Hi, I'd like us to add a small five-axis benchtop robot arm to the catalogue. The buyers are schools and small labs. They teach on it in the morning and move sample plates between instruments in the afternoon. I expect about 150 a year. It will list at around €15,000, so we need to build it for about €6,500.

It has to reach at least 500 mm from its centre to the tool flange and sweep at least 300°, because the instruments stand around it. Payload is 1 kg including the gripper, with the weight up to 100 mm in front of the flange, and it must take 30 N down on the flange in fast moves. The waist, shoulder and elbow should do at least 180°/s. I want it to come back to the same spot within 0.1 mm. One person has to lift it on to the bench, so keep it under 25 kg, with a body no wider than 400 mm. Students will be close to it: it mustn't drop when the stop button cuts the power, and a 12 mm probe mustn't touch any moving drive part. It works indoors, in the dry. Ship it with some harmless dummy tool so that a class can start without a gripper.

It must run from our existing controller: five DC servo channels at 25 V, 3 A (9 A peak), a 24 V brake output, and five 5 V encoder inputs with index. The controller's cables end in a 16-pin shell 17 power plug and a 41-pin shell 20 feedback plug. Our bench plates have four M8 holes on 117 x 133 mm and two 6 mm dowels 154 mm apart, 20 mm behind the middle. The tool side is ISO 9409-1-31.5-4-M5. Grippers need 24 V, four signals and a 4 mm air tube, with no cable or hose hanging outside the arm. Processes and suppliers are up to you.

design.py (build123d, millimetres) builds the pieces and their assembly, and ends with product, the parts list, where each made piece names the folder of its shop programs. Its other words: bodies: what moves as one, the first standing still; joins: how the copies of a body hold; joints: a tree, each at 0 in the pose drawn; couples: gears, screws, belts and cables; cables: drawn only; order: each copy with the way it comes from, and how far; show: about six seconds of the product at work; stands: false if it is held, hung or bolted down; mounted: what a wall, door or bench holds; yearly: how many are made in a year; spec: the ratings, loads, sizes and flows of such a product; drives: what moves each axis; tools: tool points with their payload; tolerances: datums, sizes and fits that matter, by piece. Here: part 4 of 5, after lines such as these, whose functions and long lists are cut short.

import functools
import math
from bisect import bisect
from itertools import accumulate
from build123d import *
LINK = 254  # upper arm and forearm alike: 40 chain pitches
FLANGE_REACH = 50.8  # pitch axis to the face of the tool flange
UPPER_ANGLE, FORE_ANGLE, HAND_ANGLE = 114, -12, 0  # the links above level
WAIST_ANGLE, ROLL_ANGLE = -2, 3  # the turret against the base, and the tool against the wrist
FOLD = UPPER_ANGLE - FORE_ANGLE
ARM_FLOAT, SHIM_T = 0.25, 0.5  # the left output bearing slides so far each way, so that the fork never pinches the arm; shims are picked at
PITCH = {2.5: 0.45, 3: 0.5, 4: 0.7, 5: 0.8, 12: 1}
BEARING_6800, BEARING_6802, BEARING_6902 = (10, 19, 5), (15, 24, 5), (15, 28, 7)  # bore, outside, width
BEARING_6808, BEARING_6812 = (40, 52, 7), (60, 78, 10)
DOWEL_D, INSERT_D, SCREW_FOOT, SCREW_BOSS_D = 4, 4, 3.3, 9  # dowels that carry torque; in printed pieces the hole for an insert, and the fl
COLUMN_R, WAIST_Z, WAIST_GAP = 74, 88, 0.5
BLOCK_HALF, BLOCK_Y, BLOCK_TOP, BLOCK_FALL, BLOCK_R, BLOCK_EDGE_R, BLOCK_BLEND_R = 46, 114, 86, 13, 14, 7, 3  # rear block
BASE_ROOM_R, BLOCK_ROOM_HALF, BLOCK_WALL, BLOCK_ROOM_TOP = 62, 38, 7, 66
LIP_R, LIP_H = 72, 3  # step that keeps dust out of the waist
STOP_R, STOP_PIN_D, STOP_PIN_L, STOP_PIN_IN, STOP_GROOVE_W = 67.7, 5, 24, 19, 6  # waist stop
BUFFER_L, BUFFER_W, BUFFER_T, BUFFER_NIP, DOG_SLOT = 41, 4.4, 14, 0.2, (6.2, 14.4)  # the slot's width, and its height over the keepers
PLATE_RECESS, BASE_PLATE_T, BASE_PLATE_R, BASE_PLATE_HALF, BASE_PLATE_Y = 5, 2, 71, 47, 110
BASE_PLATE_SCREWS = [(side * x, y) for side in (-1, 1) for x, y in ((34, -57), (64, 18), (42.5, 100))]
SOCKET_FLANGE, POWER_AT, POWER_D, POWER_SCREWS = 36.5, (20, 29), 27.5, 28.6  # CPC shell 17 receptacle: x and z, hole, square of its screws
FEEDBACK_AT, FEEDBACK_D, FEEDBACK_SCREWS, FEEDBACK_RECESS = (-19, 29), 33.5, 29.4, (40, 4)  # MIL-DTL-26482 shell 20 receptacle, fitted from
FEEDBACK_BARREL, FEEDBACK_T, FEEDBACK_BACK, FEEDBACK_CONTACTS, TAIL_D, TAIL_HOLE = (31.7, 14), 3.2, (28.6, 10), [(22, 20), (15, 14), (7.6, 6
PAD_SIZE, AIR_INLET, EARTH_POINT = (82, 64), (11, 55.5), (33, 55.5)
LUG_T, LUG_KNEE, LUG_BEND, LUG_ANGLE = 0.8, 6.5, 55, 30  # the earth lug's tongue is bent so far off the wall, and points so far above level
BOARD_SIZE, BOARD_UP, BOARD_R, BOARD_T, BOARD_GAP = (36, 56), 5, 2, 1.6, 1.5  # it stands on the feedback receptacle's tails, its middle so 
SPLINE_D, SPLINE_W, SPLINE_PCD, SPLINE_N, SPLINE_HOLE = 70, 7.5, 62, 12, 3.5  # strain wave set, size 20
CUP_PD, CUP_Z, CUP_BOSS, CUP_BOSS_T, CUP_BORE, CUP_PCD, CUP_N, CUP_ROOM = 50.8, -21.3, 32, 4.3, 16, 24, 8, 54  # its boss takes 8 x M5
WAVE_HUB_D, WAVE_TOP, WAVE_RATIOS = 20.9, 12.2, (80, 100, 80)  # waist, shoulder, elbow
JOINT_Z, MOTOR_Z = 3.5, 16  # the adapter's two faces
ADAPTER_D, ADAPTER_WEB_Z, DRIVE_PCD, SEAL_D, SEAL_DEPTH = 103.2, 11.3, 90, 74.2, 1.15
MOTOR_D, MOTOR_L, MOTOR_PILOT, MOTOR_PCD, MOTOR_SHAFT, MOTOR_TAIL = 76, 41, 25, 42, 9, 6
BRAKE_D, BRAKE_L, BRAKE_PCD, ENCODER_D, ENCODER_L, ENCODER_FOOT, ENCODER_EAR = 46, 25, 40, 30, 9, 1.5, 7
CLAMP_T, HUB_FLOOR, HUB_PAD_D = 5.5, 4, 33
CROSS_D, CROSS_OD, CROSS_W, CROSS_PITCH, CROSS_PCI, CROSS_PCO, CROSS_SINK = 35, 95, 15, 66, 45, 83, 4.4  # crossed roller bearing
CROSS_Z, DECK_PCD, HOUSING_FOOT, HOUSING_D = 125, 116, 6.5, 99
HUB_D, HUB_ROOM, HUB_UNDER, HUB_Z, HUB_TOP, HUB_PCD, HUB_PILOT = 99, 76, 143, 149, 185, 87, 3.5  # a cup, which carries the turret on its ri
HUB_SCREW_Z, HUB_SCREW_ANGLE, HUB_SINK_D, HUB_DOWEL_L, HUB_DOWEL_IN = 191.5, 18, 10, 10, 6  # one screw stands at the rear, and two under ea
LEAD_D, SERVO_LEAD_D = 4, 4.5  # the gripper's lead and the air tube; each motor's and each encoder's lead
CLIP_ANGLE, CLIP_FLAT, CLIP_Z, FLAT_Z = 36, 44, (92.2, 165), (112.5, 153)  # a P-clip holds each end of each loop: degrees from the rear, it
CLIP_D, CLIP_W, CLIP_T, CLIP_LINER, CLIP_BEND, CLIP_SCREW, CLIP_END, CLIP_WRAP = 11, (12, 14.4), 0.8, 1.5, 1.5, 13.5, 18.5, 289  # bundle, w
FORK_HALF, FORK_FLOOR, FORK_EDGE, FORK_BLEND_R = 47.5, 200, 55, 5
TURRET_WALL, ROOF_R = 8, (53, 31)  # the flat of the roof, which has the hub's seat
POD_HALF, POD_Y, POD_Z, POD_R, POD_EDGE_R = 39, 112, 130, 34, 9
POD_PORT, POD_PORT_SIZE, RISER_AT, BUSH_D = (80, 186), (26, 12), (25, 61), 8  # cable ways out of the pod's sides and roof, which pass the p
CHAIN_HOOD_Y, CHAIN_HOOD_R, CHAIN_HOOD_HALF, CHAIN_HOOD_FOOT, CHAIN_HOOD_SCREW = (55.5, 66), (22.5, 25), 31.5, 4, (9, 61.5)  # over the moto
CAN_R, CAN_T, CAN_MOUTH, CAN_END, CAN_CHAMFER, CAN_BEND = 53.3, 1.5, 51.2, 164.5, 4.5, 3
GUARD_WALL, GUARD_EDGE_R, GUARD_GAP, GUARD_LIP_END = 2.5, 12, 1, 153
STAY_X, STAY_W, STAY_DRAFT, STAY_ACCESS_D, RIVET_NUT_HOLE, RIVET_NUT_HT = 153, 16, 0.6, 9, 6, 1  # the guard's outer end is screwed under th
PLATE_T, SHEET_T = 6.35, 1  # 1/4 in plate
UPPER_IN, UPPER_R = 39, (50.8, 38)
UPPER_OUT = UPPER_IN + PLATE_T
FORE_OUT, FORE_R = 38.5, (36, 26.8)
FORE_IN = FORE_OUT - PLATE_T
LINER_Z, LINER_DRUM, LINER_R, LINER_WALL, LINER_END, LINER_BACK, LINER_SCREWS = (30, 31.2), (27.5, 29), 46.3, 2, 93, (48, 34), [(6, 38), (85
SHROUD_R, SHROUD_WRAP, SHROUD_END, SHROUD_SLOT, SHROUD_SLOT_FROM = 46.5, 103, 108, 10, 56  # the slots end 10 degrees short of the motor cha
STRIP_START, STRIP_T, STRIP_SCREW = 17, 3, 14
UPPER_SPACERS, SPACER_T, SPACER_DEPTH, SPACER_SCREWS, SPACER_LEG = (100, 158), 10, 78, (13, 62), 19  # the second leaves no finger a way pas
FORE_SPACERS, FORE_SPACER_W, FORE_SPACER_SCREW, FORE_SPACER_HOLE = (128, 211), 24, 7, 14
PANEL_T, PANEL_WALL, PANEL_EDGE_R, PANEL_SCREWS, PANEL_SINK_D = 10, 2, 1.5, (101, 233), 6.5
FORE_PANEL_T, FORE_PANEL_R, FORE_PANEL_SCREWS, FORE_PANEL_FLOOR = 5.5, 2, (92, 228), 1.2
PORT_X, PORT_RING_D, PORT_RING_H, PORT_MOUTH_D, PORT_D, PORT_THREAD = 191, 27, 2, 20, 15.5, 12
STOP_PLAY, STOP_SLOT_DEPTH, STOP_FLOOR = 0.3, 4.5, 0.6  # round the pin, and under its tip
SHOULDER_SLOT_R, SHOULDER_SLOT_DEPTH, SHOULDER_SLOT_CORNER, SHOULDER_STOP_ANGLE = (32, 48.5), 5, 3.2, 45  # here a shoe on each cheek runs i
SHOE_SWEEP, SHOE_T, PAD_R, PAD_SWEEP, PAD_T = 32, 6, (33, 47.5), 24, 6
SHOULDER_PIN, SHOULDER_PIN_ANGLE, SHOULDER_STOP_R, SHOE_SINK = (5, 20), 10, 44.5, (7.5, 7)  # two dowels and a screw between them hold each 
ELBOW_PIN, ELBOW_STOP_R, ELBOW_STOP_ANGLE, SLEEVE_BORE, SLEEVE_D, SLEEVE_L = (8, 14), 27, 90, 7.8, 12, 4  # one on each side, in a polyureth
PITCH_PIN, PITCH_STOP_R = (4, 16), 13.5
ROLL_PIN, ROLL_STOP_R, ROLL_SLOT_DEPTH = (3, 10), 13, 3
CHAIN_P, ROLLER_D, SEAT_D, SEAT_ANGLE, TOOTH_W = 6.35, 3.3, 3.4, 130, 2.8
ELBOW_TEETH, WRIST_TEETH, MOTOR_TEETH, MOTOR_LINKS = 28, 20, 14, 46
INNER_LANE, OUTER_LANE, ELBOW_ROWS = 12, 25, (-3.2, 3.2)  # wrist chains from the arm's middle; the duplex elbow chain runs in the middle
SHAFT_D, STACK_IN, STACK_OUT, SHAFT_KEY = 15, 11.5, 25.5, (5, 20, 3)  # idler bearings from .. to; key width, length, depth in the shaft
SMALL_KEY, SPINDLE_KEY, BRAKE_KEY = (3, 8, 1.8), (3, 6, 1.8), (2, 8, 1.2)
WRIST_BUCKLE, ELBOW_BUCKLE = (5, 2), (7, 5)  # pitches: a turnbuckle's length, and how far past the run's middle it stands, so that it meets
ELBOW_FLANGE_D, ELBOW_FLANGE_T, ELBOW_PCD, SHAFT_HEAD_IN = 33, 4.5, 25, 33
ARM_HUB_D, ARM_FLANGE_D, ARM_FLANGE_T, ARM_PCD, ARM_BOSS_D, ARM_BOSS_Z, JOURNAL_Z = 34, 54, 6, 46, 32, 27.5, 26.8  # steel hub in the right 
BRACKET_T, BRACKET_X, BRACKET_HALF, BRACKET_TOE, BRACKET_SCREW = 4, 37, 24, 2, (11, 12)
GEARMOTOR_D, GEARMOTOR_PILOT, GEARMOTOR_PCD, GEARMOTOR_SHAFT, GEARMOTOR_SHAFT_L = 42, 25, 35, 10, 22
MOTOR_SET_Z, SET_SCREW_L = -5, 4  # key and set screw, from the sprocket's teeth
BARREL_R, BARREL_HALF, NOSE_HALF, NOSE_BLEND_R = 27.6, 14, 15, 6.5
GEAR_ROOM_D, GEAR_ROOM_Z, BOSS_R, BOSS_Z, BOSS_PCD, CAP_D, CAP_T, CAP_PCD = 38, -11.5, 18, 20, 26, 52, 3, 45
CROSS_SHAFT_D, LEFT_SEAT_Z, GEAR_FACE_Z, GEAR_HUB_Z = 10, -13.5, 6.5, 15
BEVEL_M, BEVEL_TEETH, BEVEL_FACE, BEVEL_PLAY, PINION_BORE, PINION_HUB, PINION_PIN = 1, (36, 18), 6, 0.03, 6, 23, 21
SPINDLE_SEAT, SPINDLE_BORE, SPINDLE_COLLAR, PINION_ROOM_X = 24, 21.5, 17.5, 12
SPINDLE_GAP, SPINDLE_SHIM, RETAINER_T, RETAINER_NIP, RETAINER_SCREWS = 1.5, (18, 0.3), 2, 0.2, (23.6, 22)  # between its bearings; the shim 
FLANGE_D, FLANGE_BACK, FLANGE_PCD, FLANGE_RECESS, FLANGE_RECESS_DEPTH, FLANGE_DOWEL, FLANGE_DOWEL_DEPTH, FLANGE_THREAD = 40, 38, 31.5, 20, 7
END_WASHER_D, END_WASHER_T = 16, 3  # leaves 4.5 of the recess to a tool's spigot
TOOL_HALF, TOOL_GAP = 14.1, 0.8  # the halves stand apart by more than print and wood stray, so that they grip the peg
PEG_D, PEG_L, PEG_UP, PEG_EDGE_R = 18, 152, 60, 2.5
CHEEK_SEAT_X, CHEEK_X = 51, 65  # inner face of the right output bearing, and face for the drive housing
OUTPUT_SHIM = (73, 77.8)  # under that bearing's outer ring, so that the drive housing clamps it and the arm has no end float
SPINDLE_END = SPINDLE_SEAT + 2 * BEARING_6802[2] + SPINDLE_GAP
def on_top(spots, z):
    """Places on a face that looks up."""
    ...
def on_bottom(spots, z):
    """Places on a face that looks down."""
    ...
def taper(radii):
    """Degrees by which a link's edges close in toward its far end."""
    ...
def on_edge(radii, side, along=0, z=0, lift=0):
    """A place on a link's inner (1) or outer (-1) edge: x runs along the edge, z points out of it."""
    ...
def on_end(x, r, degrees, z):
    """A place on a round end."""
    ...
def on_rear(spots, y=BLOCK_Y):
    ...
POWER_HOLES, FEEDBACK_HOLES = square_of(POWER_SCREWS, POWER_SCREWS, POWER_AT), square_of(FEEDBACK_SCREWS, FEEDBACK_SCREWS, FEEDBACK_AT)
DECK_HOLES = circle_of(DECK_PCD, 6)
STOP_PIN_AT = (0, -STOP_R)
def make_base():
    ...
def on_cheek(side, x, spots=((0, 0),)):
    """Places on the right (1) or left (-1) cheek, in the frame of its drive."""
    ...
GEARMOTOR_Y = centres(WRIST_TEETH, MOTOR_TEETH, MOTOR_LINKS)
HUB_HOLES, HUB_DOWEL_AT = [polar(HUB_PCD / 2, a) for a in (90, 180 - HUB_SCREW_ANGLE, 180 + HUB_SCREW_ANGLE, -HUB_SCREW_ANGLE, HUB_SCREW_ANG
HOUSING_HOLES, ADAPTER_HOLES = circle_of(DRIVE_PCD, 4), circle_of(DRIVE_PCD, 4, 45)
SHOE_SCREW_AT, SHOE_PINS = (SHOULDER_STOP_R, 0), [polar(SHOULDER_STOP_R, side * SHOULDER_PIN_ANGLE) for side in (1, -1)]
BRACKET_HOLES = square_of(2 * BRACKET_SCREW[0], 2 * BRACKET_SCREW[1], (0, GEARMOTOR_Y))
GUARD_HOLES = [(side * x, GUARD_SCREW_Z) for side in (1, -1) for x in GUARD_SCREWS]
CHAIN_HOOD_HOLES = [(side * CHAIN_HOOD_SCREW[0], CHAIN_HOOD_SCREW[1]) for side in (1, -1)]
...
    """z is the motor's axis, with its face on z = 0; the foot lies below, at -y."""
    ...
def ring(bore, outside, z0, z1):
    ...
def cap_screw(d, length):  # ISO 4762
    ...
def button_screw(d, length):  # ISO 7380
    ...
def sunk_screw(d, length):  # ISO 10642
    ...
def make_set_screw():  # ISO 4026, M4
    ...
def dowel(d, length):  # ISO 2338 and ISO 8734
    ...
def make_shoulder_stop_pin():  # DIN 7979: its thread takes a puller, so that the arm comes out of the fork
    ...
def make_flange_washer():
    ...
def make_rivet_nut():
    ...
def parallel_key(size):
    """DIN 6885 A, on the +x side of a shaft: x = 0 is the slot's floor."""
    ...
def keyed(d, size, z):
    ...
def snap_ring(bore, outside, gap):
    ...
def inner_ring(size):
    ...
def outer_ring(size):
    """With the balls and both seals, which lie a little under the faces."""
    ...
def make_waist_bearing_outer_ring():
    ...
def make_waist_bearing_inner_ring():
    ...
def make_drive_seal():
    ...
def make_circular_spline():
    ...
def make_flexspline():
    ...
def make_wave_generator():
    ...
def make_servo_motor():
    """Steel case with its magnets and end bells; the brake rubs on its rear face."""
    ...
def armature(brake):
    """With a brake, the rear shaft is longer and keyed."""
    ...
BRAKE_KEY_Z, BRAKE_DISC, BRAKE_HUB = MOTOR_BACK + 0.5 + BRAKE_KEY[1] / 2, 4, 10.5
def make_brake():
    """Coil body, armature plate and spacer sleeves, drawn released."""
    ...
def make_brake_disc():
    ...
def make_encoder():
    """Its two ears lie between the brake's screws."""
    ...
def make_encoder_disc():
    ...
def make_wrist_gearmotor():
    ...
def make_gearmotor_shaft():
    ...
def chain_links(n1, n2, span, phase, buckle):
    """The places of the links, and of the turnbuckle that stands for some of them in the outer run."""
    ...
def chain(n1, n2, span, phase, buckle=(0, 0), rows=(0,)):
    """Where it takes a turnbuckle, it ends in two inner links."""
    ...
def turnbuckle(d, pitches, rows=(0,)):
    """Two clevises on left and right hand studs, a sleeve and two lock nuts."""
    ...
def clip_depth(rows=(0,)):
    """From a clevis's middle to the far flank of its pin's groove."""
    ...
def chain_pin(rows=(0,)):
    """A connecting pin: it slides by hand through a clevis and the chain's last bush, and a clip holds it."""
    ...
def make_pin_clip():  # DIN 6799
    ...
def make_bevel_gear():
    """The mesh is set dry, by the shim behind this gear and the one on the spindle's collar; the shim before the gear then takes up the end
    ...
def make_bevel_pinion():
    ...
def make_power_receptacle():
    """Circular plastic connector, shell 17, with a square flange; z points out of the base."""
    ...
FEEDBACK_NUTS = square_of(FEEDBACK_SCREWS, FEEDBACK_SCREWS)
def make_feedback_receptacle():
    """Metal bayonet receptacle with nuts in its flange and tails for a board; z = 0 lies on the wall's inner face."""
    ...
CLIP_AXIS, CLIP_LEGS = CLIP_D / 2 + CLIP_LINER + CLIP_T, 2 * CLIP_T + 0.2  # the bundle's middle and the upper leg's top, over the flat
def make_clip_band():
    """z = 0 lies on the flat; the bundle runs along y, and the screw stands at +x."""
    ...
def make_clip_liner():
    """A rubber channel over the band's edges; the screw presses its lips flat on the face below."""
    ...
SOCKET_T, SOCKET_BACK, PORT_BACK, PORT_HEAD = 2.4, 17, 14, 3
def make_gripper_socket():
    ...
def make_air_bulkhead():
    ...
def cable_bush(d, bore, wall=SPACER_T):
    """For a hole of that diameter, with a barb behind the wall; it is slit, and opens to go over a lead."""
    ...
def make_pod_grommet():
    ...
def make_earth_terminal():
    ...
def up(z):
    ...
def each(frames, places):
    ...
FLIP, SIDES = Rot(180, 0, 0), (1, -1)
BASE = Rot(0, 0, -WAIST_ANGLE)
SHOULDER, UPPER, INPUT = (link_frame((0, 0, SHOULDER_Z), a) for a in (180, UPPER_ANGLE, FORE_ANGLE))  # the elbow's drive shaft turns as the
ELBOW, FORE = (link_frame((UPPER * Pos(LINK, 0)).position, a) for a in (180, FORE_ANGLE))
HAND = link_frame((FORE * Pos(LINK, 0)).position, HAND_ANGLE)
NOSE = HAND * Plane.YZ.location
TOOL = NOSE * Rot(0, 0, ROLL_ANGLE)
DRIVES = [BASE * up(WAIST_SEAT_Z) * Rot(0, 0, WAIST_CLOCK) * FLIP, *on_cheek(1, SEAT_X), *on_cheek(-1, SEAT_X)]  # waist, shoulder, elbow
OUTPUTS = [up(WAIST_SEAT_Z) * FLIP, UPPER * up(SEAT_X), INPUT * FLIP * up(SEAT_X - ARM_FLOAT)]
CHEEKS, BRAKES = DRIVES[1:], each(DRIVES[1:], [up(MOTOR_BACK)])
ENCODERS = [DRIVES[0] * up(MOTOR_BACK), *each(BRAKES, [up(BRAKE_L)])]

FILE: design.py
GEARMOTORS = [on_cheek(side, BRACKET_X, [(side * GEARMOTOR_Y, 0)])[0] for side in SIDES]  # roll, pitch
MOTOR_SPROCKETS = each(GEARMOTORS, [up(OUTER_LANE - BRACKET_X)])
IDLERS = each([SHOULDER, ELBOW], [Pos(), FLIP])  # roll and pitch at the shoulder, then at the elbow
CANS = [on_cheek(side, CAN_END)[0] * Rot(0, 180, 0) for side in SIDES]
BLOCK = TOOL * up(FLANGE_REACH)
BLOCK_CAP = BLOCK * up(2 * TOOL_HALF + TOOL_GAP) * FLIP
FRONT_FACE, REAR_FACE = (UPPER * on_edge(UPPER_R, side) for side in SIDES)
STRIP = FRONT_FACE * up(SHROUD_R + SHEET_T - UPPER_R[0])
REAR_WALL = BASE * on_rear([(0, 0)])[0]
EARTH = BASE * on_rear([EARTH_POINT])[0] * Rot(0, 0, -LUG_ANGLE)
FEEDBACK = BASE * on_rear([FEEDBACK_AT], BLOCK_Y - BLOCK_WALL)[0] * Rot(0, 0, 180)
BOARD = FEEDBACK * up(-FEEDBACK_BACK[1] - BOARD_GAP) * Rot(0, 180, 0)
CLIPS = each([BASE], on_flats(CLIP_Z[0])) + on_flats(CLIP_Z[1])  # right and left on the housing, then on the hub
CARRIER = Rot(0, 0, -WAIST_ANGLE / 2)
PORTS = each([FORE * Pos(PORT_X, 0), FORE * Pos(PORT_X, 0) * FLIP], [up(FORE_OUT)])
GUIDES = each([FORE], [up(FORE_IN) * FLIP, up(-FORE_IN)])
SHROUD = UPPER * Rot(0, 0, -taper(UPPER_R))
UPPER_BUSHES = each([UPPER * spacer_frame(UPPER_SPACERS[0])], on_top(BUSH_HOLES[:2], SPACER_T)) + each([UPPER * spacer_frame(UPPER_SPACERS[1])], on_bottom(BUSH_HOLES[2:], 0))
WRIST_LANES = [link * up(side * lane) for link, lane in ((UPPER, INNER_LANE), (FORE, OUTER_LANE)) for side in SIDES]
WRIST_CHAIN, ELBOW_CHAIN = (WRIST_TEETH, WRIST_TEETH, LINK, UPPER_ANGLE - 180, WRIST_BUCKLE), (ELBOW_TEETH, ELBOW_TEETH, LINK, FOLD, ELBOW_BUCKLE)
WRIST_BUCKLES, ELBOW_BUCKLE_AT = each(WRIST_LANES, [chain_links(*WRIST_CHAIN)[1]]), UPPER * chain_links(*ELBOW_CHAIN)[1]
PIN_HEADS = (FLIP, Pos(), FLIP, Pos())  # the wrist chains' pins go in from the side that has room, the link's middle
ELBOW_PINS = each([ELBOW_BUCKLE_AT], GridLocations(ELBOW_BUCKLE[0] * CHAIN_P, 0, 2, 1).locations)
WRIST_PINS = each(WRIST_BUCKLES, GridLocations(WRIST_BUCKLE[0] * CHAIN_P, 0, 2, 1).locations)
PIN_CLIPS = [at * up(-clip_depth(ELBOW_ROWS)) * Rot(0, 0, 90) for at in ELBOW_PINS] + [at * Rot(0, 0, 90) * PIN_HEADS[k // 2] * up(-clip_depth()) for k, at in enumerate(WRIST_PINS)]
SHOES = [on_shoe(side, FORK_HALF - SHOE_T)[0] for side in SIDES]
PADS = [UPPER * Rot(0, 0, a) * up(side * (UPPER_OUT - SHOULDER_SLOT_DEPTH + PAD_T / 2)) * turn * up(-PAD_T / 2) for side in SIDES for a, turn in zip(SHOULDER_SLOT, (Pos(), FLIP))]
STOP_TIP = STOP_SLOT_DEPTH - STOP_FLOOR  # how far a stop pin stands in its slot
RISERS = on_top([(side * RISER_AT[0], RISER_AT[1]) for side in SIDES], FORK_FLOOR)
POD_PORTS = [Plane((side * POD_HALF, *POD_PORT), x_dir=(0, 1, 0), z_dir=(side, 0, 0)).location for side in SIDES]
BEARINGS = {
    "Output": each(OUTPUTS[1:], [up(RACE_Z - BEARING_6812[2])]),
    "Arm": [UPPER * up(-UPPER_IN - HEAD_SEAT)],
    "Journal": [UPPER * up(JOURNAL_Z)],
    "Elbow": each([ELBOW], [up(UPPER_IN), up(-ELBOW_END)]),
    "Idler": each(IDLERS, [up(STACK_IN), up(STACK_IN + BEARING_6902[2])]),
    "Wrist": each([HAND], [up(FORE_IN), up(-CROSS_END)]),
    "Housing": each([HAND], [up(GEAR_HUB_Z + SHIM_T), up(LEFT_SEAT_Z - BEARING_6800[2])]),
    "Spindle": each([TOOL], [up(SPINDLE_SEAT), up(SPINDLE_END - BEARING_6802[2])]),
}
UPPER_COVER_SCREWS = [UPPER * place for side in SIDES for place in upper_edge_holes(side * (UPPER_IN + PLATE_T / 2), SHEET_T)]
FORE_EDGES = [[FORE * place for place in fore_edge_holes(side * (FORE_IN + PLATE_T / 2), SHEET_T)] for side in SIDES]
FORE_COVER_SCREWS, ELBOW_SHROUD_SCREWS = [place for edge in FORE_EDGES for place in edge[:-2]], [place for edge in FORE_EDGES for place in edge[-2:]]
CAN_SCREW_PLACES, RIVET_NUTS = each(CANS, CAN_SCREWS), each(CANS, [CAN_NUT])


def both_faces(frame, spots, z):
    """Right side first."""
    return each([frame], on_top(spots, z) + on_bottom(spots, -z))


if __name__ == "__main__":
    wrist_chain, wrist_turnbuckle, motor_chain = chain(*WRIST_CHAIN), turnbuckle(3, WRIST_BUCKLE[0]), chain(WRIST_TEETH, MOTOR_TEETH, GEARMOTOR_Y, 0)
    small_key, large_washer = parallel_key(SMALL_KEY), ring(4.3, 12, 0, 1)
    circular_spline, flexspline, wave_generator, clamp, seal = make_circular_spline(), make_flexspline(), make_wave_generator(), make_spline_clamp(), make_drive_seal()
    adapter, motor, braked_armature, brake, brake_disc, encoder, encoder_disc = make_motor_adapter(), make_servo_motor(), armature(BRAKE_L), make_brake(), make_brake_disc(), make_encoder(), make_encoder_disc()
    hub, housing, can, bracket, gearmotor, gearmotor_shaft = make_output_hub(), make_drive_housing(), make_motor_can(), make_motor_bracket(), make_wrist_gearmotor(), make_gearmotor_shaft()
    motor_sprocket, elbow_sprocket, idler, upper_spacer, forearm_spacer, bulkhead = make_motor_sprocket(), make_elbow_sprocket(), make_double_idler(), make_upper_spacer(), make_forearm_spacer(), make_air_bulkhead()
    pod_grommet, riser_bush, lead_bush, guide = make_pod_grommet(), cable_bush(BUSH_D, LEAD_D, TURRET_WALL + 0.5), cable_bush(BUSH_D, LEAD_D), make_cable_guide()
    buffer, keeper, stop_pad, stop_shoe, rivet_nut = make_waist_buffer(), make_dog_keeper(), make_stop_pad(), make_stop_shoe(), make_rivet_nut()
    clip_band, clip_liner, plain_washer = make_clip_band(), make_clip_liner(), ring(5.3, 10, 0, 1)
    assembly = Compound(children=[
        BASE * make_base(),  # Base-1
        BASE * up(PLATE_RECESS - BASE_PLATE_T) * make_base_plate(),  # Base plate-1
        *[BASE * at * button_screw(4, 10) for at in on_bottom(BASE_PLATE_SCREWS, PLATE_RECESS - BASE_PLATE_T)],  # Base plate screw
        BASE * on_rear([POWER_AT])[0] * make_power_receptacle(),  # Power receptacle-1
        FEEDBACK * make_feedback_receptacle(),  # Feedback receptacle-1
        BOARD * make_connector_board(),  # Connector board-1
        *[BASE * at * button_screw(3, 8) for at in on_rear(POWER_HOLES, BLOCK_Y + SOCKET_T) + on_rear(FEEDBACK_HOLES, BLOCK_Y - FEEDBACK_RECESS[1])],  # Receptacle screw
        *[at * bulkhead for at in (BASE * on_rear([AIR_INLET])[0], PORTS[1])],  # Air bulkhead
        EARTH * ring(4.3, 9, 0, 0.8),  # Earth washer-1
        EARTH * up(0.8) * make_earth_terminal(),  # Earth terminal-1
        EARTH * up(0.8 + LUG_T) * button_screw(4, 8),  # Earth screw-1
        BASE * Pos(*STOP_PIN_AT, WAIST_Z + LIP_H - STOP_PIN_IN) * dowel(STOP_PIN_D, STOP_PIN_L),  # Waist stop pin-1
        BASE * make_waist_housing(),  # Waist housing-1
        *[BASE * at * sunk_screw(4, 14) for at in on_top(DECK_HOLES, FOOT_Z)],  # Deck screw
        BASE * up(CROSS_Z) * make_waist_bearing_outer_ring(),  # Waist bearing outer ring-1
        *[BASE * at * cap_screw(4, 20) for at in on_top(CROSS_OUTER_HOLES, CROSS_TOP - CROSS_SINK)],  # Outer ring screw
        up(CROSS_Z) * make_waist_bearing_inner_ring(),  # Waist bearing inner ring-1
        make_waist_hub(),  # Waist hub-1

        *[at * cap_screw(4, 20) for at in on_top(CROSS_INNER_HOLES, HUB_Z)],  # Inner ring screw
        Pos(*HUB_DOWEL_AT, HUB_TOP - HUB_DOWEL_IN) * dowel(DOWEL_D, HUB_DOWEL_L),  # Hub dowel-1
        *[at * cap_screw(5, 16) for at in on_top(HUB_HOLES, HUB_SCREW_Z)],  # Hub screw
        CARRIER * make_loop_carrier(),  # Loop carrier-1
        *[at * clip_band for at in CLIPS],  # Clip band
        *[at * clip_liner for at in CLIPS],  # Clip liner
        *[at * Pos(CLIP_SCREW, 0, CLIP_LEGS) * plain_washer for at in CLIPS],  # Clip washer
        *[at * Pos(CLIP_SCREW, 0, CLIP_LEGS + 1) * button_screw(5, 10) for at in CLIPS],  # Clip screw
        make_turret(),  # Turret-1
        up(BUFFER_Z) * make_waist_dog(),  # Waist dog-1
        *[at * buffer for at in (up(BUFFER_Z), up(BUFFER_Z + BUFFER_T) * Rot(0, 180, 0))],  # Waist buffer
        *[at * keeper for at in (up(STOP_GROOVE_Z), up(BUFFER_Z) * Rot(0, 180, 0))],  # Dog keeper
        *[at * sunk_screw(3, 8) for at in KEEPER_HOLES],  # Keeper screw
        *[at * pod_grommet for at in POD_PORTS],  # Pod grommet
        *[at * riser_bush for at in RISERS],  # Riser bush
        make_chain_hood(),  # Chain hood-1
        *[at * cap_screw(4, 10) for at in on_top(CHAIN_HOOD_HOLES, FORK_FLOOR + CHAIN_HOOD_FOOT)],  # Chain hood screw
        *[at * circular_spline for at in DRIVES[::2]],  # Circular spline
        DRIVES[1] * circular_spline,  # Shoulder circular spline-1
        *[at * cap_screw(3, 14) for at in each(DRIVES, on_top(SPLINE_HOLES, SPLINE_W))],  # Spline screw
        *[at * flexspline for at in OUTPUTS[::2]],  # Flexspline
        OUTPUTS[1] * flexspline,  # Shoulder flexspline-1
        *[at * clamp for at in OUTPUTS],  # Spline clamp
        *[at * cap_screw(5, 20) for at in each(OUTPUTS, on_top(CUP_HOLES, BOSS_TOP + CLAMP_T))],  # Clamp screw
        *[at * up(JOINT_Z + SEAL_DEPTH / 2) * seal for at in DRIVES],  # Drive seal
        *[at * adapter for at in DRIVES],  # Motor adapter
        *[at * cap_screw(4, 20) for at in each(DRIVES, on_top(ADAPTER_HOLES, MOTOR_Z))],  # Adapter screw
        *[at * motor for at in DRIVES],  # Servo motor
        *[at * button_screw(4, 10) for at in each(DRIVES, on_bottom(MOTOR_HOLES, ADAPTER_WEB_Z))],  # Motor screw
        DRIVES[0] * armature(0),  # Waist armature-1
        *[at * braked_armature for at in CHEEKS],  # Braked armature
        *[at * keyed(MOTOR_SHAFT, SMALL_KEY, WAVE_TOP / 2) * small_key for at in DRIVES],  # Motor key
        *[at * wave_generator for at in DRIVES[::2]],  # Wave generator
        DRIVES[1] * wave_generator,  # Shoulder wave generator-1
        *[at * FLIP * large_washer for at in DRIVES],  # Shaft washer
        *[at * FLIP * up(1) * button_screw(4, 10) for at in DRIVES],  # Shaft screw
        *[at * keyed(MOTOR_TAIL, BRAKE_KEY, BRAKE_KEY_Z) * parallel_key(BRAKE_KEY) for at in CHEEKS],  # Brake key
        *[at * brake for at in BRAKES],  # Brake
        *[at * brake_disc for at in BRAKES],  # Brake disc
        *[at * encoder for at in ENCODERS],  # Encoder
        *[at * encoder_disc for at in ENCODERS],  # Encoder disc
        *[at * button_screw(3, 6) for at in each(ENCODERS, on_top(ENCODER_HOLES, ENCODER_FOOT))],  # Encoder screw
        *[at * cap_screw(3, 30) for at in each(BRAKES, on_top(BRAKE_HOLES, BRAKE_L))],  # Brake screw
        BEARINGS["Output"][0] * ring(*OUTPUT_SHIM, -SHIM_T, 0),  # Output shim-1
        *[at * hub for at in OUTPUTS[1:]],  # Output hub
        *[at * inner_ring(BEARING_6812) for at in BEARINGS["Output"]],  # Output bearing inner ring
        *[at * outer_ring(BEARING_6812) for at in BEARINGS["Output"]],  # Output bearing outer ring
        *[at * housing for at in CHEEKS],  # Drive housing
        *[at * cap_screw(4, 12) for at in each(CHEEKS, on_top(HOUSING_HOLES, JOINT_Z - HOUSING_SINK))],  # Housing screw
        *[at * stop_shoe for at in SHOES],  # Stop shoe
        *[at * make_shoulder_stop_pin() for at in each(SHOES, on_top(SHOE_PINS, 0.5))],  # Shoulder stop pin
        *[on_shoe(side, CHEEK_X - SHOE_SINK[1], [SHOE_SCREW_AT])[0] * cap_screw(4, 16) for side in SIDES],  # Shoe screw
        *[at * can for at in CANS],  # Motor can
        *[at * button_screw(3, 6) for at in CAN_SCREW_PLACES],  # Can screw
        *[at * rivet_nut for at in RIVET_NUTS],  # Rivet nut
        make_right_guard(),  # Right guard-1
        make_left_guard(),  # Left guard-1
        *[at * button_screw(4, 10) for at in on_rear(GUARD_HOLES, POD_Y + GUARD_WALL)],  # Guard screw
        *[at * button_screw(4, 16) for at in on_bottom([(side * STAY_X, 0) for side in SIDES], STAY_Z)],  # Guard end screw
        *[at * bracket for at in GEARMOTORS],  # Motor bracket
        *[at * plain_washer for at in on_top(BRACKET_HOLES, FORK_FLOOR + BRACKET_T)],  # Bracket washer
        *[at * cap_screw(5, 12) for at in on_top(BRACKET_HOLES, FORK_FLOOR + BRACKET_T + 1)],  # Bracket screw
        *[at * gearmotor for at in GEARMOTORS],  # Wrist gearmotor
        *[at * gearmotor_shaft for at in GEARMOTORS],  # Gearmotor shaft
        *[at * cap_screw(3, 10) for at in each(GEARMOTORS, on_bottom(GEARMOTOR_HOLES, -BRACKET_T))],  # Gearmotor screw
        *[at * motor_sprocket for at in MOTOR_SPROCKETS],  # Motor sprocket
        *[at * keyed(GEARMOTOR_SHAFT, SMALL_KEY, MOTOR_SET_Z) * small_key for at in MOTOR_SPROCKETS],  # Gearmotor key
        *[at * keyed(GEARMOTOR_SHAFT, SMALL_KEY, MOTOR_SET_Z) * on_end(0, SMALL_KEY[0] + SET_SCREW_L, 0, 0) * make_set_screw() for at in MOTOR_SPROCKETS],  # Set screw
        *[SHOULDER * up(side * OUTER_LANE) * motor_chain for side in SIDES],  # Motor chain
        UPPER * up(UPPER_IN) * make_right_upper_plate(),  # Right upper plate-1
        UPPER * up(-UPPER_IN) * make_left_upper_plate(),  # Left upper plate-1
        UPPER * make_arm_hub(),  # Arm hub-1
        *[UPPER * at * sunk_screw(4, 12) for at in on_top(ARM_HUB_HOLES, UPPER_OUT)],  # Arm hub screw
        *[UPPER * at * dowel(DOWEL_D, 12) for at in on_top(ARM_HUB_DOWELS, ARM_FLANGE_Z)],  # Arm hub dowel
        *[at * stop_pad for at in PADS],  # Stop pad
        SHROUD * up(UPPER_IN) * make_right_liner(),  # Right liner-1
        SHROUD * up(-UPPER_IN) * make_left_liner(),  # Left liner-1
        *[SHROUD * at * cap_screw(3, 8) for at in on_bottom(LINER_SCREWS, UPPER_IN - SCREW_FOOT) + on_top(LINER_SCREWS, SCREW_FOOT - UPPER_IN)],  # Liner screw
        *[UPPER * spacer_frame(along) * upper_spacer for along in UPPER_SPACERS],  # Upper spacer
        *[at * lead_bush for at in UPPER_BUSHES],  # Lead bush
        *[at * sunk_screw(4, 16) for at in both_faces(UPPER, UPPER_SPACER_HOLES, UPPER_OUT)],  # Upper spacer screw
        UPPER * up(UPPER_OUT) * make_right_upper_panel(),  # Right upper panel-1
        UPPER * up(-UPPER_OUT) * make_left_upper_panel(),  # Left upper panel-1
        *[at * cap_screw(3, 8) for at in both_faces(UPPER, PANEL_HOLES, UPPER_OUT + PANEL_WALL)],  # Upper panel screw
        FRONT_FACE * make_front_cover(),  # Front cover-1
        REAR_FACE * make_rear_cover(),  # Rear cover-1
        UPPER * make_elbow_hood(),  # Elbow hood-1
        UPPER * make_shoulder_shield(),  # Shoulder shield-1
        UPPER * make_front_hood(),  # Front hood-1
        *[UPPER * at * button_screw(3, 8) for at in FRONT_HOOD_SCREWS],  # Front hood screw
        *[REAR_FACE * at * ring(3, 4, -5, 0) for at in on_top(HOOD_HOLES, 0)],  # Hood insert
        *[REAR_FACE * at * button_screw(3, 6) for at in on_top(HOOD_HOLES, SHEET_T)],  # Hood screw
        *[at * button_screw(3, 6) for at in UPPER_COVER_SCREWS],  # Upper cover screw
        SHROUD * make_shoulder_shroud(),  # Shoulder shroud-1
        STRIP * make_shroud_strip(),  # Shroud strip-1
        *[STRIP * at * sunk_screw(3, 10) for at in on_top(STRIP_HOLES, STRIP_T)],  # Strip screw
        *[at * dowel(*ELBOW_PIN) for at in both_faces(UPPER, [ELBOW_STOP_AT], FORE_OUT - STOP_TIP)],  # Elbow stop pin
        *[at * ring(SLEEVE_BORE, SLEEVE_D, 0, SLEEVE_L) for at in both_faces(UPPER, [ELBOW_STOP_AT], FORE_OUT - STOP_TIP)],  # Stop sleeve
        *[at * inner_ring(BEARING_6808) for at in BEARINGS["Arm"]],  # Arm bearing inner ring
        *[at * outer_ring(BEARING_6808) for at in BEARINGS["Arm"]],  # Arm bearing outer ring
        *[at * inner_ring(BEARING_6902) for at in BEARINGS["Journal"]],  # Journal bearing inner ring
        *[at * outer_ring(BEARING_6902) for at in BEARINGS["Journal"]],  # Journal bearing outer ring
        INPUT * make_shoulder_shaft(),  # Shoulder shaft-1
        FORE * make_elbow_shaft(),  # Elbow shaft-1
        *[at * elbow_sprocket for at in (INPUT, FORE)],  # Elbow sprocket
        *[at * keyed(SHAFT_D, SHAFT_KEY, 0) * parallel_key(SHAFT_KEY) for at in (INPUT, FORE)],  # Sprocket key
        *[at * up(STACK_OUT) * snap_ring(RING_GROOVE_D, 18.6, 35) for at in (INPUT, FORE)],  # Shaft ring
        *[at * idler for at in IDLERS],  # Double idler
        *[at * inner_ring(BEARING_6902) for at in BEARINGS["Idler"]],  # Idler bearing inner ring
        *[at * outer_ring(BEARING_6902) for at in BEARINGS["Idler"]],  # Idler bearing outer ring
        UPPER * chain(*ELBOW_CHAIN, ELBOW_ROWS),  # Elbow chain-1
        ELBOW_BUCKLE_AT * turnbuckle(5, ELBOW_BUCKLE[0], ELBOW_ROWS),  # Elbow turnbuckle-1
        *[at * chain_pin(ELBOW_ROWS) for at in ELBOW_PINS],  # Elbow chain pin
        *[at * wrist_chain for at in WRIST_LANES],  # Wrist chain
        *[at * wrist_turnbuckle for at in WRIST_BUCKLES],  # Wrist turnbuckle
        *[at * PIN_HEADS[k // 2] * chain_pin() for k, at in enumerate(WRIST_PINS)],  # Wrist chain pin
        *[at * make_pin_clip() for at in PIN_CLIPS],  # Pin clip
        *[at * inner_ring(BEARING_6802) for at in BEARINGS["Elbow"]],  # Elbow bearing inner ring
        *[at * outer_ring(BEARING_6802) for at in BEARINGS["Elbow"]],  # Elbow bearing outer ring
        *[at * ring(SHAFT_D, 21, 0, UPPER_IN - FORE_OUT) for at in both_faces(FORE, [(0, 0)], FORE_OUT)],  # Elbow shim
        FORE * up(FORE_IN) * make_right_forearm_plate(),  # Right forearm plate-1
        FORE * up(-FORE_IN) * make_left_forearm_plate(),  # Left forearm plate-1
        *[FORE * at * sunk_screw(3, 10) for at in on_bottom(ELBOW_HOLES, -FORE_OUT)],  # Elbow flange screw
        *[FORE * at * dowel(DOWEL_D, 10) for at in on_bottom(ELBOW_DOWELS, ELBOW_FLANGE_T - FORE_IN)],  # Elbow flange dowel
        *[FORE * Pos(x, 0) * Rot(0, 90, 0) * forearm_spacer for x in FORE_SPACERS],  # Forearm spacer
        FORE * Pos(FORE_SPACERS[0] - SPACER_T / 2, 0) * Rot(0, -90, 0) * cable_bush(FORE_SPACER_HOLE, FORE_SPACER_HOLE - 3),  # Cable bush-1
        *[at * guide for at in GUIDES],  # Cable guide
        *[at * cap_screw(3, 8) for at in each(GUIDES, on_top(GUIDE_HOLES, SCREW_FOOT))],  # Guide screw
        FORE * make_finger_guard(),  # Finger guard-1
        *[FORE * at * button_screw(3, 8) for at in FINGER_SCREWS],  # Finger guard screw
        *[at * sunk_screw(4, 16) for at in both_faces(FORE, FORE_SPACER_HOLES, FORE_OUT)],  # Forearm spacer screw
        PORTS[0] * make_gripper_socket(),  # Gripper socket-1
        FORE * up(FORE_OUT) * make_right_forearm_panel(),  # Right forearm panel-1
        FORE * up(-FORE_OUT) * make_left_forearm_panel(),  # Left forearm panel-1
        *[at * cap_screw(3, 6) for at in both_faces(FORE, FORE_PANEL_HOLES, FORE_OUT + FORE_PANEL_FLOOR)],  # Forearm panel screw
        FORE * make_forearm_cover(),  # Forearm cover-1
        *[at * button_screw(3, 6) for at in FORE_COVER_SCREWS],  # Forearm cover screw
        FORE * make_elbow_shroud(),  # Elbow shroud-1
        *[at * button_screw(3, 6) for at in ELBOW_SHROUD_SCREWS],  # Elbow shroud screw
        *[at * inner_ring(BEARING_6800) for at in BEARINGS["Wrist"]],  # Wrist bearing inner ring
        *[at * outer_ring(BEARING_6800) for at in BEARINGS["Wrist"]],  # Wrist bearing outer ring
        HAND * make_wrist_housing(),  # Wrist housing-1
        HAND * make_wrist_cap(),  # Wrist cap-1
        *[HAND * at * cap_screw(3, 10) for at in on_top(CAP_HOLES, BARREL_HALF + CAP_T)],  # Wrist cap screw
        HAND * Pos(*ROLL_STOP_AT, ROLL_HUB_Z + ROLL_SLOT_DEPTH - STOP_FLOOR) * FLIP * dowel(*ROLL_PIN),  # Roll stop pin-1
        HAND * make_pitch_sprocket(),  # Pitch sprocket-1
        HAND * Pos(*PITCH_STOP_AT, -FORE_IN - STOP_TIP) * dowel(*PITCH_PIN),  # Pitch stop pin-1
        *[HAND * at * cap_screw(3, 14) for at in on_bottom(BOSS_HOLES, PITCH_SPROCKET_FACE)],  # Pitch sprocket screw
        *[at * inner_ring(BEARING_6800) for at in BEARINGS["Housing"]],  # Housing bearing inner ring
        *[at * outer_ring(BEARING_6800) for at in BEARINGS["Housing"]],  # Housing bearing outer ring
        HAND * make_cross_shaft(),  # Cross shaft-1
        HAND * make_wrist_sleeve(),  # Wrist sleeve-1
        *[HAND * up(z) * ring(CROSS_SHAFT_D, 16, 0, SHIM_T) for z in (COLLAR_END, -FORE_IN, GEAR_HUB_Z)],  # Wrist shim
        HAND * make_roll_sprocket(),  # Roll sprocket-1
        *[HAND * keyed(CROSS_SHAFT_D, SMALL_KEY, z) * small_key for z in CROSS_KEYS],  # Cross shaft key
        HAND * make_bevel_gear(),  # Bevel gear-1
        TOOL * make_bevel_pinion(),  # Bevel pinion-1
        TOOL * on_end(0, -7, 0, PINION_PIN) * dowel(SPINDLE_PIN_D, 14),  # Pinion pin-1
        TOOL * make_roll_spindle(),  # Roll spindle-1
        *[at * inner_ring(BEARING_6802) for at in BEARINGS["Spindle"]],  # Spindle bearing inner ring
        *[at * outer_ring(BEARING_6802) for at in BEARINGS["Spindle"]],  # Spindle bearing outer ring
        TOOL * up(COLLAR_FACE) * ring(BEARING_6802[0], SPINDLE_SHIM[0], 0, SPINDLE_SHIM[1]),  # Spindle shim-1
        TOOL * up(SPINDLE_SEAT + BEARING_6802[2]) * make_inner_spacer(),  # Inner spacer-1
        NOSE * up(SPINDLE_SEAT + BEARING_6802[2]) * make_outer_spacer(),  # Outer spacer-1
        NOSE * up(SPINDLE_END) * make_bearing_retainer(),  # Bearing retainer-1
        *[NOSE * at * sunk_screw(2.5, 6) for at in on_top(RETAINER_HOLES, SPINDLE_END + RETAINER_T)],  # Retainer screw
        TOOL * keyed(CROSS_SHAFT_D, SPINDLE_KEY, SPINDLE_KEY_Z) * parallel_key(SPINDLE_KEY),  # Spindle key-1
        TOOL * make_tool_flange(),  # Tool flange-1
        BLOCK * up(-FLANGE_RECESS_DEPTH) * make_flange_washer(),  # Flange washer-1
        BLOCK * up(END_WASHER_T - FLANGE_RECESS_DEPTH) * sunk_screw(4, 12),  # Flange screw-1
        BLOCK * Pos(*FLANGE_DOWEL_AT, -6) * dowel(FLANGE_DOWEL, 10),  # Flange dowel-1
        BLOCK * make_tool_block(),  # Tool block-1
        *[BLOCK * at * sunk_screw(5, 12) for at in on_top(FLANGE_HOLES[::2], TOOL_SEAT)],  # Tool screw
        *[BLOCK * at * ring(3, 4, -5, 0) for at in on_top(TOOL_HOLES, TOOL_HALF)],  # Insert
        BLOCK * Pos(-PEG_UP, 0, TOOL_HALF + TOOL_GAP / 2) * Rot(0, 90, 0) * make_peg(),  # Peg-1
        BLOCK_CAP * make_tool_cap(),  # Tool cap-1
        *[BLOCK_CAP * at * cap_screw(3, 16) for at in on_bottom(TOOL_HOLES[::2], 3.5)],  # Peg screw
    ])

# ================================================================ the product
def copies(name, last=1, first=1):
    return [f"{name}-{k}" for k in range(first, last + 1)]


def share(name, count, k):
    """The k-th set of so many copies."""
    return copies(name, count * k, count * (k - 1) + 1)


def numbered(k, *names):
    return [f"{name}-{k}" for name in names]


def rings(name, *numbers):
    return [f"{name} bearing {side} ring-{k}" for k in numbers for side in ("inner", "outer")]


def point(frame, *at):
    return [round(v, 3) for v in (frame * Pos(*at)).position]


def heading(frame, *way):
    return [round(v, 6) for v in ((frame * Pos(*way)).position - frame.position).normalized()]


def made(name, material, finish, **more):
    return {name: {"folder": name.lower().replace(" ", "_"), "material": material, "finish": finish, **more}}


def standard(size, finish, *names):
    return {name: {"bought": size, "finish": finish} for name in names}


def unit(size, material, finish, **grams):
    return {name.replace("_", " "): {"bought": size, "material": material, "finish": finish, "grams": g} for name, g in grams.items()}


def threads(d, spots, z0, z1, male=False):
    return [{"male": male, "d": d, "pitch": PITCH[d], "from": [round(x, 3), round(y, 3), z0], "to": [round(x, 3), round(y, 3), z1]} for x, y in spots]


ALU, SHEET, CAST, STEEL = "aluminium 6061-T6", "aluminium 5052-H32", "aluminium A356", "steel C45"
BLACK, SATIN, BLUED, STAINLESS = "#262626 paint", "#c6c1b6", "blackened steel", "stainless steel"
REDUCER, SERVO = "strain wave reducer, cup component set 20, {} to 1, {} N m, output 8 x M5", "brushed DC servo motor 25 V, 3 A, 0.17 N m, 76 x 41, with shaft seal"
GEARMOTOR = "DC servo gearmotor 25 V, 3 A, 42 x 118, planetary 19.2 to 1, 1.7 N m, keyed shaft, with 24 V brake, its suppressor, and encoder with RS-422 line driver"
LIGHT_REDUCER, SHOULDER_REDUCER = REDUCER.format(WAVE_RATIOS[0], 34), REDUCER.format(WAVE_RATIOS[1], 40)
STOP_PIN, HARD = "hardened dowel pin {} m6 x {}, steel, ISO 8734", "hardened steel, 60 HRC"
P_CLIP = "P-clip 11 mm, band 12 wide, rubber-lined steel, M5"
pieces = {}
for group in (
    [made(name, CAST, BLACK) for name in ("Base", "Turret")],
    [made(name, ALU, "aluminium") for name in ("Waist housing", "Waist hub", "Motor adapter", "Drive housing", "Upper spacer", "Forearm spacer")],
    [made(f"{side} {link} plate", ALU, f"{SATIN} anodised") for side in ("Right", "Left") for link in ("upper", "forearm")],
    [made(f"{side} {link} panel", "PA12", f"{SATIN} paint") for side in ("Right", "Left") for link in ("upper", "forearm")],
    [made(f"{side} guard", "ABS", "#3a3a3b plastic") for side in ("Right", "Left")],
    [made(name, SHEET, "#1b1b1c paint") for name in ("Front cover", "Rear cover", "Shoulder shroud", "Shroud strip", "Forearm cover", "Elbow shroud")],
    [made(name, ALU, "#1b1b1c anodised") for name in ("Wrist housing", "Wrist cap", "Tool flange")],
    [made(name, STEEL, BLUED) for name in ("Spline clamp", "Output hub", "Arm hub", "Shoulder shaft", "Elbow shaft", "Cross shaft", "Roll spindle", "Wrist sleeve",
                                           "Elbow sprocket", "Double idler", "Motor sprocket", "Pitch sprocket", "Roll sprocket")],
    [made("Inner spacer", STEEL, "ground steel"), made("Outer spacer", STEEL, "ground steel"), made("Bearing retainer", "structural steel S355", BLUED)],
    [made(name, "mild steel S235", "zinc steel") for name in ("Base plate", "Motor bracket")],
    [made(name, "PA12", "#e3d3ac plastic") for name in ("Tool block", "Tool cap")],
    [made(name, "PA12", "black plastic") for name in ("Elbow hood", "Front hood", "Chain hood", "Shoulder shield", "Right liner", "Left liner", "Cable guide", "Finger guard", "Loop carrier")],
    [made("Waist dog", "wear steel 450 HB", BLUED), *[made(name, "structural steel S355", BLUED) for name in ("Dog keeper", "Stop shoe")], *[made(name, "TPU", "#b5651d plastic") for name in ("Waist buffer", "Stop pad")]],
    [made("Motor can", SHEET, "#bfb8a6 anodised"), made("Peg", "beech", "beech"), made("Connector board", "FR4", "green plastic")],
    [standard("ISO7380 M3x6", STAINLESS, "Encoder screw", "Can screw", "Upper cover screw", "Forearm cover screw", "Elbow shroud screw", "Hood screw"),
     standard("ISO7380 M3x8", STAINLESS, "Receptacle screw", "Finger guard screw", "Front hood screw"), standard("ISO7380 M4x8", STAINLESS, "Earth screw"), standard("ISO7380 M4x16", BLUED, "Guard end screw"),
     standard("ISO7380 M4x10", BLUED, "Base plate screw", "Motor screw", "Shaft screw", "Guard screw"), standard("ISO7380 M5x10", BLUED, "Clip screw"),
     standard("ISO4762 M3x6", STAINLESS, "Forearm panel screw"), standard("ISO4762 M3x8", STAINLESS, "Upper panel screw", "Guide screw", "Liner screw"), standard("ISO4762 M3x10", BLUED, "Gearmotor screw", "Wrist cap screw"),
     standard("ISO4762 M3x14", BLUED, "Spline screw", "Pitch sprocket screw"), standard("ISO4762 M3x16", BLUED, "Peg screw"),
     standard("ISO4762 M3x30", BLUED, "Brake screw"), standard("ISO4762 M4x10", BLUED, "Chain hood screw"), standard("ISO4762 M4x12", BLUED, "Housing screw"),
     standard("ISO4762 M4x16", BLUED, "Shoe screw"), standard("ISO4762 M5x16", BLUED, "Hub screw"),
     standard("ISO4762 M4x20", BLUED, "Outer ring screw", "Inner ring screw", "Adapter screw"), standard("ISO4762 M5x12", BLUED, "Bracket screw"), standard("ISO4762 M5x20", BLUED, "Clamp screw"),
     standard("ISO10642 M2.5x6", BLUED, "Retainer screw"), standard("ISO10642 M3x10", BLUED, "Strip screw", "Elbow flange screw"), standard("ISO10642 M4x12", BLUED, "Arm hub screw", "Flange screw"), standard("ISO10642 M4x14", BLUED, "Deck screw"),
     standard("ISO10642 M4x16", BLUED, "Upper spacer screw", "Forearm spacer screw"),
     standard("ISO10642 M5x12", BLUED, "Tool screw"), standard("ISO10642 M3x8", BLUED, "Keeper screw"), standard("ISO4026 M4x4", BLUED, "Set screw"),
     standard("ISO7089 M4", STAINLESS, "Earth washer"), standard("ISO7089 M5", "zinc steel", "Bracket washer", "Clip washer"), standard("INSERT M3x5", "brass", "Insert", "Hood insert"),
     standard("ISO2338 2x14", "steel", "Pinion pin"), standard("ISO2338 4x10", "steel", "Elbow flange dowel", "Hub dowel"), standard("ISO2338 4x12", "steel", "Arm hub dowel"),
     standard("ISO2338 5x10", "steel", "Flange dowel"), standard("ISO2338 8x14", "steel", "Elbow stop pin"), standard("ORING 70x1.5", "black rubber", "Drive seal"), standard("DIN6799 1.5", BLUED, "Pin clip")],
    [standard(f"BEARING {size}", "steel", f"{name} bearing inner ring", f"{name} bearing outer ring")
     for name, size in (("Journal", 6902), ("Elbow", 6802), ("Idler", 6902), ("Wrist", 6800), ("Housing", 6800))],
    [unit("sealed ball bearing 6812-2RS, 60 x 78 x 10", "bearing steel", "steel", Output_bearing_inner_ring=43, Output_bearing_outer_ring=61),
     unit("sealed ball bearing 6808-2RS, 40 x 52 x 7", "bearing steel", "steel", Arm_bearing_inner_ring=13, Arm_bearing_outer_ring=19),
     unit("angular contact ball bearing 71802 AC, 15 x 24 x 5, 25 degrees, greased, one of a pair matched for light preload, static 1.3 kN", "bearing steel", "steel", Spindle_bearing_inner_ring=2.8, Spindle_bearing_outer_ring=4.2),
     unit("bolted crossed roller bearing 35 x 95 x 15, static 22.3 kN", "bearing steel", "steel", Waist_bearing_outer_ring=371, Waist_bearing_inner_ring=249),
     unit(STOP_PIN.format(STOP_PIN_D, STOP_PIN_L), HARD, "ground steel", Waist_stop_pin=3.7), unit(STOP_PIN.format(*PITCH_PIN), HARD, "ground steel", Pitch_stop_pin=1.6),
     unit(STOP_PIN.format(*ROLL_PIN), HARD, "ground steel", Roll_stop_pin=0.5), unit("hardened extractable dowel pin 5 m6 x 20, steel, DIN 7979", HARD, "ground steel", Shoulder_stop_pin=2.7),
     unit("polyurethane buffer sleeve for an 8 mm pin, 7.8 x 12 x 4, 92 Shore A", "TPU", "#b5651d plastic", Stop_sleeve=0.3),
     unit(LIGHT_REDUCER, "cast iron", "grey steel", Circular_spline=130), unit(LIGHT_REDUCER, "alloy steel", "steel", Flexspline=56), unit(LIGHT_REDUCER, "bearing steel", "steel", Wave_generator=84),
     unit(SHOULDER_REDUCER, "cast iron", "grey steel", Shoulder_circular_spline=130), unit(SHOULDER_REDUCER, "alloy steel", "steel", Shoulder_flexspline=56),
     unit(SHOULDER_REDUCER, "bearing steel", "steel", Shoulder_wave_generator=84),
     unit(SERVO, "steel", BLUED, Servo_motor=720), unit(SERVO, "steel and copper", "copper", Waist_armature=325, Braked_armature=330),
     unit("spring-applied brake 0.5 N m, 24 V with suppressor, bore 6, 46 x 25", "steel", "zinc steel", Brake=177, Brake_disc=13),
     unit("optical encoder 5 V, 1000 lines with index, RS-422 line driver, bore 6", "PC", "black plastic", Encoder=8, Encoder_disc=2),
     unit(GEARMOTOR, "steel", "grey steel", Wrist_gearmotor=680, Gearmotor_shaft=25),
     unit("roller chain 04C-1, simplex, 46 pitches", "steel", "steel", Motor_chain=41),
     unit("roller chain 04C-2, duplex, 101 pitches", "steel", "steel", Elbow_chain=182), unit("roller chain 04C-1, simplex, 95 pitches", "steel", "steel", Wrist_chain=85),
     unit("turnbuckle for duplex 04C, M5 left and right hand, two lock nuts, 44.5 between pins, 6 of take-up", "alloy steel", "zinc steel", Elbow_turnbuckle=16),
     unit("turnbuckle for simplex 04C, M3 left and right hand, two lock nuts, 31.8 between pins, 5 of take-up", "alloy steel", "zinc steel", Wrist_turnbuckle=5),
     unit("headed connecting pin for roller chain 04C-2, 2.3 x 13.9, hardened, grooved for a clip", HARD, "steel", Elbow_chain_pin=0.5),
     unit("headed connecting pin for roller chain 04C-1, 2.3 x 7.5, hardened, grooved for a clip", HARD, "steel", Wrist_chain_pin=0.3),
     unit("hardened bevel gear, module 1, 36 teeth, bore 10 with keyway, lapped with its pinion to 0.03 of backlash", STEEL, "steel", Bevel_gear=28),
     unit("hardened bevel pinion, module 1, 18 teeth, bore 6, lapped with its gear", STEEL, "steel", Bevel_pinion=11),
     unit("parallel key DIN6885 A 2 x 2 x 8", STEEL, "steel", Brake_key=0.2), unit("parallel key DIN6885 A 5 x 5 x 20", STEEL, "steel", Sprocket_key=3.7),
     unit("parallel key DIN6885 A 3 x 3 x 8", STEEL, "steel", Motor_key=0.5, Gearmotor_key=0.5, Cross_shaft_key=0.5), unit("parallel key DIN6885 A 3 x 3 x 6", STEEL, "steel", Spindle_key=0.4),
     unit("large washer ISO7093 M4", "steel", "zinc steel", Shaft_washer=0.8), unit("countersunk shaft-end washer 16 x 3 for M4", "steel", BLUED, Flange_washer=3.9),
     unit("blind rivet nut M4, flat head, sheet 0.5-3, steel", "zinc steel", "zinc steel", Rivet_nut=1.38),
     unit("shim ring 15 x 21 x 0.5, steel, DIN 988", "steel", "steel", Elbow_shim=0.7), unit("shim ring 10 x 16 x 0.5, steel, DIN 988", "steel", "steel", Wrist_shim=0.5),
     unit("shaft circlip 15 x 1, without lugs, groove 14.3 x 1.1", "spring steel", BLUED, Shaft_ring=0.8), unit("precision shim ring 15 x 18 x 0.3, steel", "steel", "steel", Spindle_shim=0.2),
     unit("precision shim ring 73 x 77.8 x 0.5, steel", "steel", "steel", Output_shim=2.2),
     unit("circular receptacle CPC shell 17, 16 pins, 13 A, square flange", "PA6-GF30", "black plastic", Power_receptacle=24),
     unit("circular receptacle MIL-DTL-26482 shell 20, 41 pins, 7.5 A, rear-mounted square flange with M3 nuts, solder tails", "aluminium", "nickel", Feedback_receptacle=32),
     unit(P_CLIP, "zinc steel", "zinc steel", Clip_band=5.9), unit(P_CLIP, "rubber", "black rubber", Clip_liner=1.3),
     unit("circular panel socket M12 x 1, 12 pins, 30 V, 1.5 A", "brass and PA6", "black plastic", Gripper_socket=9),
     unit("push-in bulkhead union M12 x 1, 4 mm tube, 10 bar", "brass", "nickel", Air_bulkhead=14),
     unit("slit nylon snap bush for a 14 mm hole, bore 11, 10 long", "PA6", "black plastic", Cable_bush=0.9), unit("slit nylon snap bush for an 8 mm hole, bore 4, 10 long", "PA6", "black plastic", Lead_bush=0.5),
     unit("slit nylon snap bush for an 8 mm hole, bore 4, 8.5 long", "PA6", "black plastic", Riser_bush=0.4),
     unit("slit oval push-in rubber sleeve for a 26 x 12 slot, bore 23 x 9", "rubber EPDM", "black rubber", Pod_grommet=1.4),
     unit("insulated earth lug for an M4 screw and 2.5 mm2 wire", "copper, tinned", "blue plastic", Earth_terminal=0.8)],
):
    for entry in group:
        pieces.update(entry)
pieces["Waist bearing inner ring"]["threads"] = threads(4, CROSS_INNER_HOLES, CROSS_W, 0)
pieces["Servo motor"]["threads"] = threads(4, MOTOR_HOLES, MOTOR_Z, MOTOR_Z + 6.5) + threads(3, BRAKE_HOLES + ENCODER_HOLES, MOTOR_BACK, MOTOR_BACK - 9.5)
pieces["Brake"]["threads"] = threads(3, ENCODER_HOLES, BRAKE_L, BRAKE_L - 6)
pieces["Rivet nut"]["threads"] = threads(4, [(0, 0)], -5.5, -10)
pieces["Feedback receptacle"]["threads"] = threads(3, FEEDBACK_NUTS, 0, -FEEDBACK_T)
pieces["Waist armature"]["threads"] = pieces["Braked armature"]["threads"] = threads(4, [(0, 0)], 0.5, 11)
pieces["Wrist gearmotor"]["threads"] = threads(3, GEARMOTOR_HOLES, 0, 8)
pieces["Gripper socket"]["threads"] = pieces["Air bulkhead"]["threads"] = threads(PORT_THREAD, [(0, 0)], 0, -PORT_BACK, male=True)
pieces["Shaft ring"]["flexible"] = pieces["Pin clip"]["flexible"] = pieces["Clip liner"]["flexible"] = True
ARMATURES = ["Waist armature-1", "Braked armature-1", "Braked armature-2"]


def geared(k, name):
    """A part of drive k's reducer; the shoulder's has a ratio of its own."""
    return f"Shoulder {name.lower()}-1" if k == 2 else f"{name}-{1 + k // 2}"


def stator(k):
    """What drive k fixes to its housing."""
    return [geared(k, "Circular spline"), *numbered(k, "Drive seal", "Motor adapter", "Servo motor", "Encoder"), *share("Spline screw", SPLINE_N, k), *share("Adapter screw", 4, k), *share("Motor screw", 4, k), *share("Encoder screw", 2, k)]


def rotor(k):
    return [ARMATURES[k - 1], geared(k, "Wave generator"), *numbered(k, "Motor key", "Shaft washer", "Shaft screw", "Encoder disc"), *(numbered(k - 1, "Brake key", "Brake disc") if k > 1 else [])]


def output(k):
    return [geared(k, "Flexspline"), f"Spline clamp-{k}", *share("Clamp screw", CUP_N, k), *(numbered(k - 1, "Output hub", "Output bearing inner ring") if k > 1 else [])]


def idler_body(k):
    return [f"Double idler-{k}", *share("Idler bearing outer ring", 2, k)]


bodies = {
    "base": ["Base-1"],
    "waist rotor": rotor(1),
    "loop carrier": ["Loop carrier-1"],
    "turret": [*numbered(1, "Turret", "Waist hub", "Hub dowel", "Waist bearing inner ring", "Waist dog", "Output shim", "Chain hood", "Right guard", "Left guard"), *copies("Pod grommet", 2), *copies("Riser bush", 2),
               *copies("Inner ring screw", 8), *copies("Hub screw", 5), *copies("Keeper screw", 4), *copies("Shoulder stop pin", 4), *output(1), *stator(2), *stator(3),
               *[copy for k in (3, 4) for copy in numbered(k, "Clip band", "Clip liner", "Clip washer", "Clip screw")], *copies("Dog keeper", 2), *copies("Stop shoe", 2), *copies("Shoe screw", 2),
               *[copy for k in (1, 2) for copy in numbered(k, "Brake", "Output bearing outer ring", "Drive housing", "Motor can", "Motor bracket", "Wrist gearmotor", "Motor chain", "Waist buffer", "Chain hood screw", "Rivet nut", "Guard end screw")],
               *copies("Brake screw", 6), *copies("Housing screw", 8), *copies("Can screw", 4), *copies("Guard screw", 4), *copies("Bracket washer", 4), *copies("Bracket screw", 4), *copies("Gearmotor screw", 8)],
    "shoulder rotor": rotor(2),
    "elbow rotor": rotor(3),
    "roll motor output": numbered(1, "Gearmotor shaft", "Motor sprocket", "Gearmotor key", "Set screw"),
    "pitch motor output": numbered(2, "Gearmotor shaft", "Motor sprocket", "Gearmotor key", "Set screw"),
    "upper arm": [*numbered(1, "Right upper plate", "Left upper plate", "Arm hub", "Right upper panel", "Left upper panel", "Front cover", "Rear cover", "Elbow hood", "Front hood", "Shoulder shield", "Right liner", "Left liner",
                            "Shoulder shroud", "Shroud strip", "Elbow chain", "Elbow turnbuckle", "Arm bearing outer ring", "Journal bearing outer ring"), *output(2),
                  *[copy for k in (1, 2) for copy in numbered(k, "Upper spacer", "Arm hub dowel", "Elbow stop pin", "Stop sleeve", "Strip screw", "Front hood screw", "Wrist chain", "Wrist turnbuckle", "Elbow chain pin", "Elbow bearing outer ring")],
                  *copies("Arm hub screw", 6), *copies("Upper spacer screw", 8), *copies("Upper panel screw", 4), *copies("Liner screw", 4), *copies("Upper cover screw", len(UPPER_COVER_SCREWS)),
                  *copies("Stop pad", 4), *copies("Hood insert", 4), *copies("Hood screw", 4), *copies("Lead bush", 4), *copies("Wrist chain pin", 4), *copies("Pin clip", 6)],
    "elbow input": [*numbered(1, "Shoulder shaft", "Elbow sprocket", "Sprocket key", "Shaft ring", "Arm bearing inner ring", "Journal bearing inner ring"), *output(3), *copies("Idler bearing inner ring", 4)],
    "roll shoulder idler": idler_body(1),
    "pitch shoulder idler": idler_body(2),
    "forearm": [*numbered(1, "Right forearm plate", "Left forearm plate", "Elbow shaft", "Gripper socket", "Right forearm panel", "Left forearm panel", "Forearm cover", "Elbow shroud", "Cable bush", "Finger guard"),
                *copies("Cable guide", 2), *copies("Guide screw", 4), *copies("Finger guard screw", 2), *copies("Elbow flange dowel", 2), *copies("Wrist turnbuckle", 4, 3), *copies("Wrist chain pin", 8, 5), *copies("Pin clip", 10, 7),
                *numbered(2, "Elbow sprocket", "Sprocket key", "Shaft ring", "Air bulkhead"), *copies("Idler bearing inner ring", 8, 5), *copies("Elbow bearing inner ring", 2), *copies("Elbow shim", 2),
                *copies("Elbow flange screw", 6), *copies("Forearm spacer", 2), *copies("Forearm spacer screw", 8), *copies("Forearm panel screw", 4), *copies("Forearm cover screw", len(FORE_COVER_SCREWS)),
                *copies("Elbow shroud screw", 4), *copies("Wrist chain", 4, 3), *copies("Wrist bearing outer ring", 2)],
    "roll elbow idler": idler_body(3),
    "pitch elbow idler": idler_body(4),
    "wrist": [*numbered(1, "Wrist housing", "Wrist cap", "Pitch sprocket", "Pitch stop pin", "Roll stop pin", "Outer spacer", "Bearing retainer"), *copies("Retainer screw", 4), *copies("Wrist cap screw", 4), *copies("Pitch sprocket screw", 4),
              *copies("Housing bearing outer ring", 2), *copies("Spindle bearing outer ring", 2)],
    "cross shaft": [*numbered(1, "Cross shaft", "Wrist sleeve", "Roll sprocket", "Bevel gear"), *copies("Cross shaft key", 2), *copies("Wrist shim", 3), *copies("Housing bearing inner ring", 2), *copies("Wrist bearing inner ring", 2)],
    "tool": [*numbered(1, "Roll spindle", "Bevel pinion", "Pinion pin", "Spindle shim", "Inner spacer", "Spindle key", "Tool flange", "Flange washer", "Flange screw", "Flange dowel", "Tool block", "Peg", "Tool cap"),
             *copies("Spindle bearing inner ring", 2), *copies("Tool screw", 2), *copies("Insert", 4), *copies("Peg screw", 2)],
}
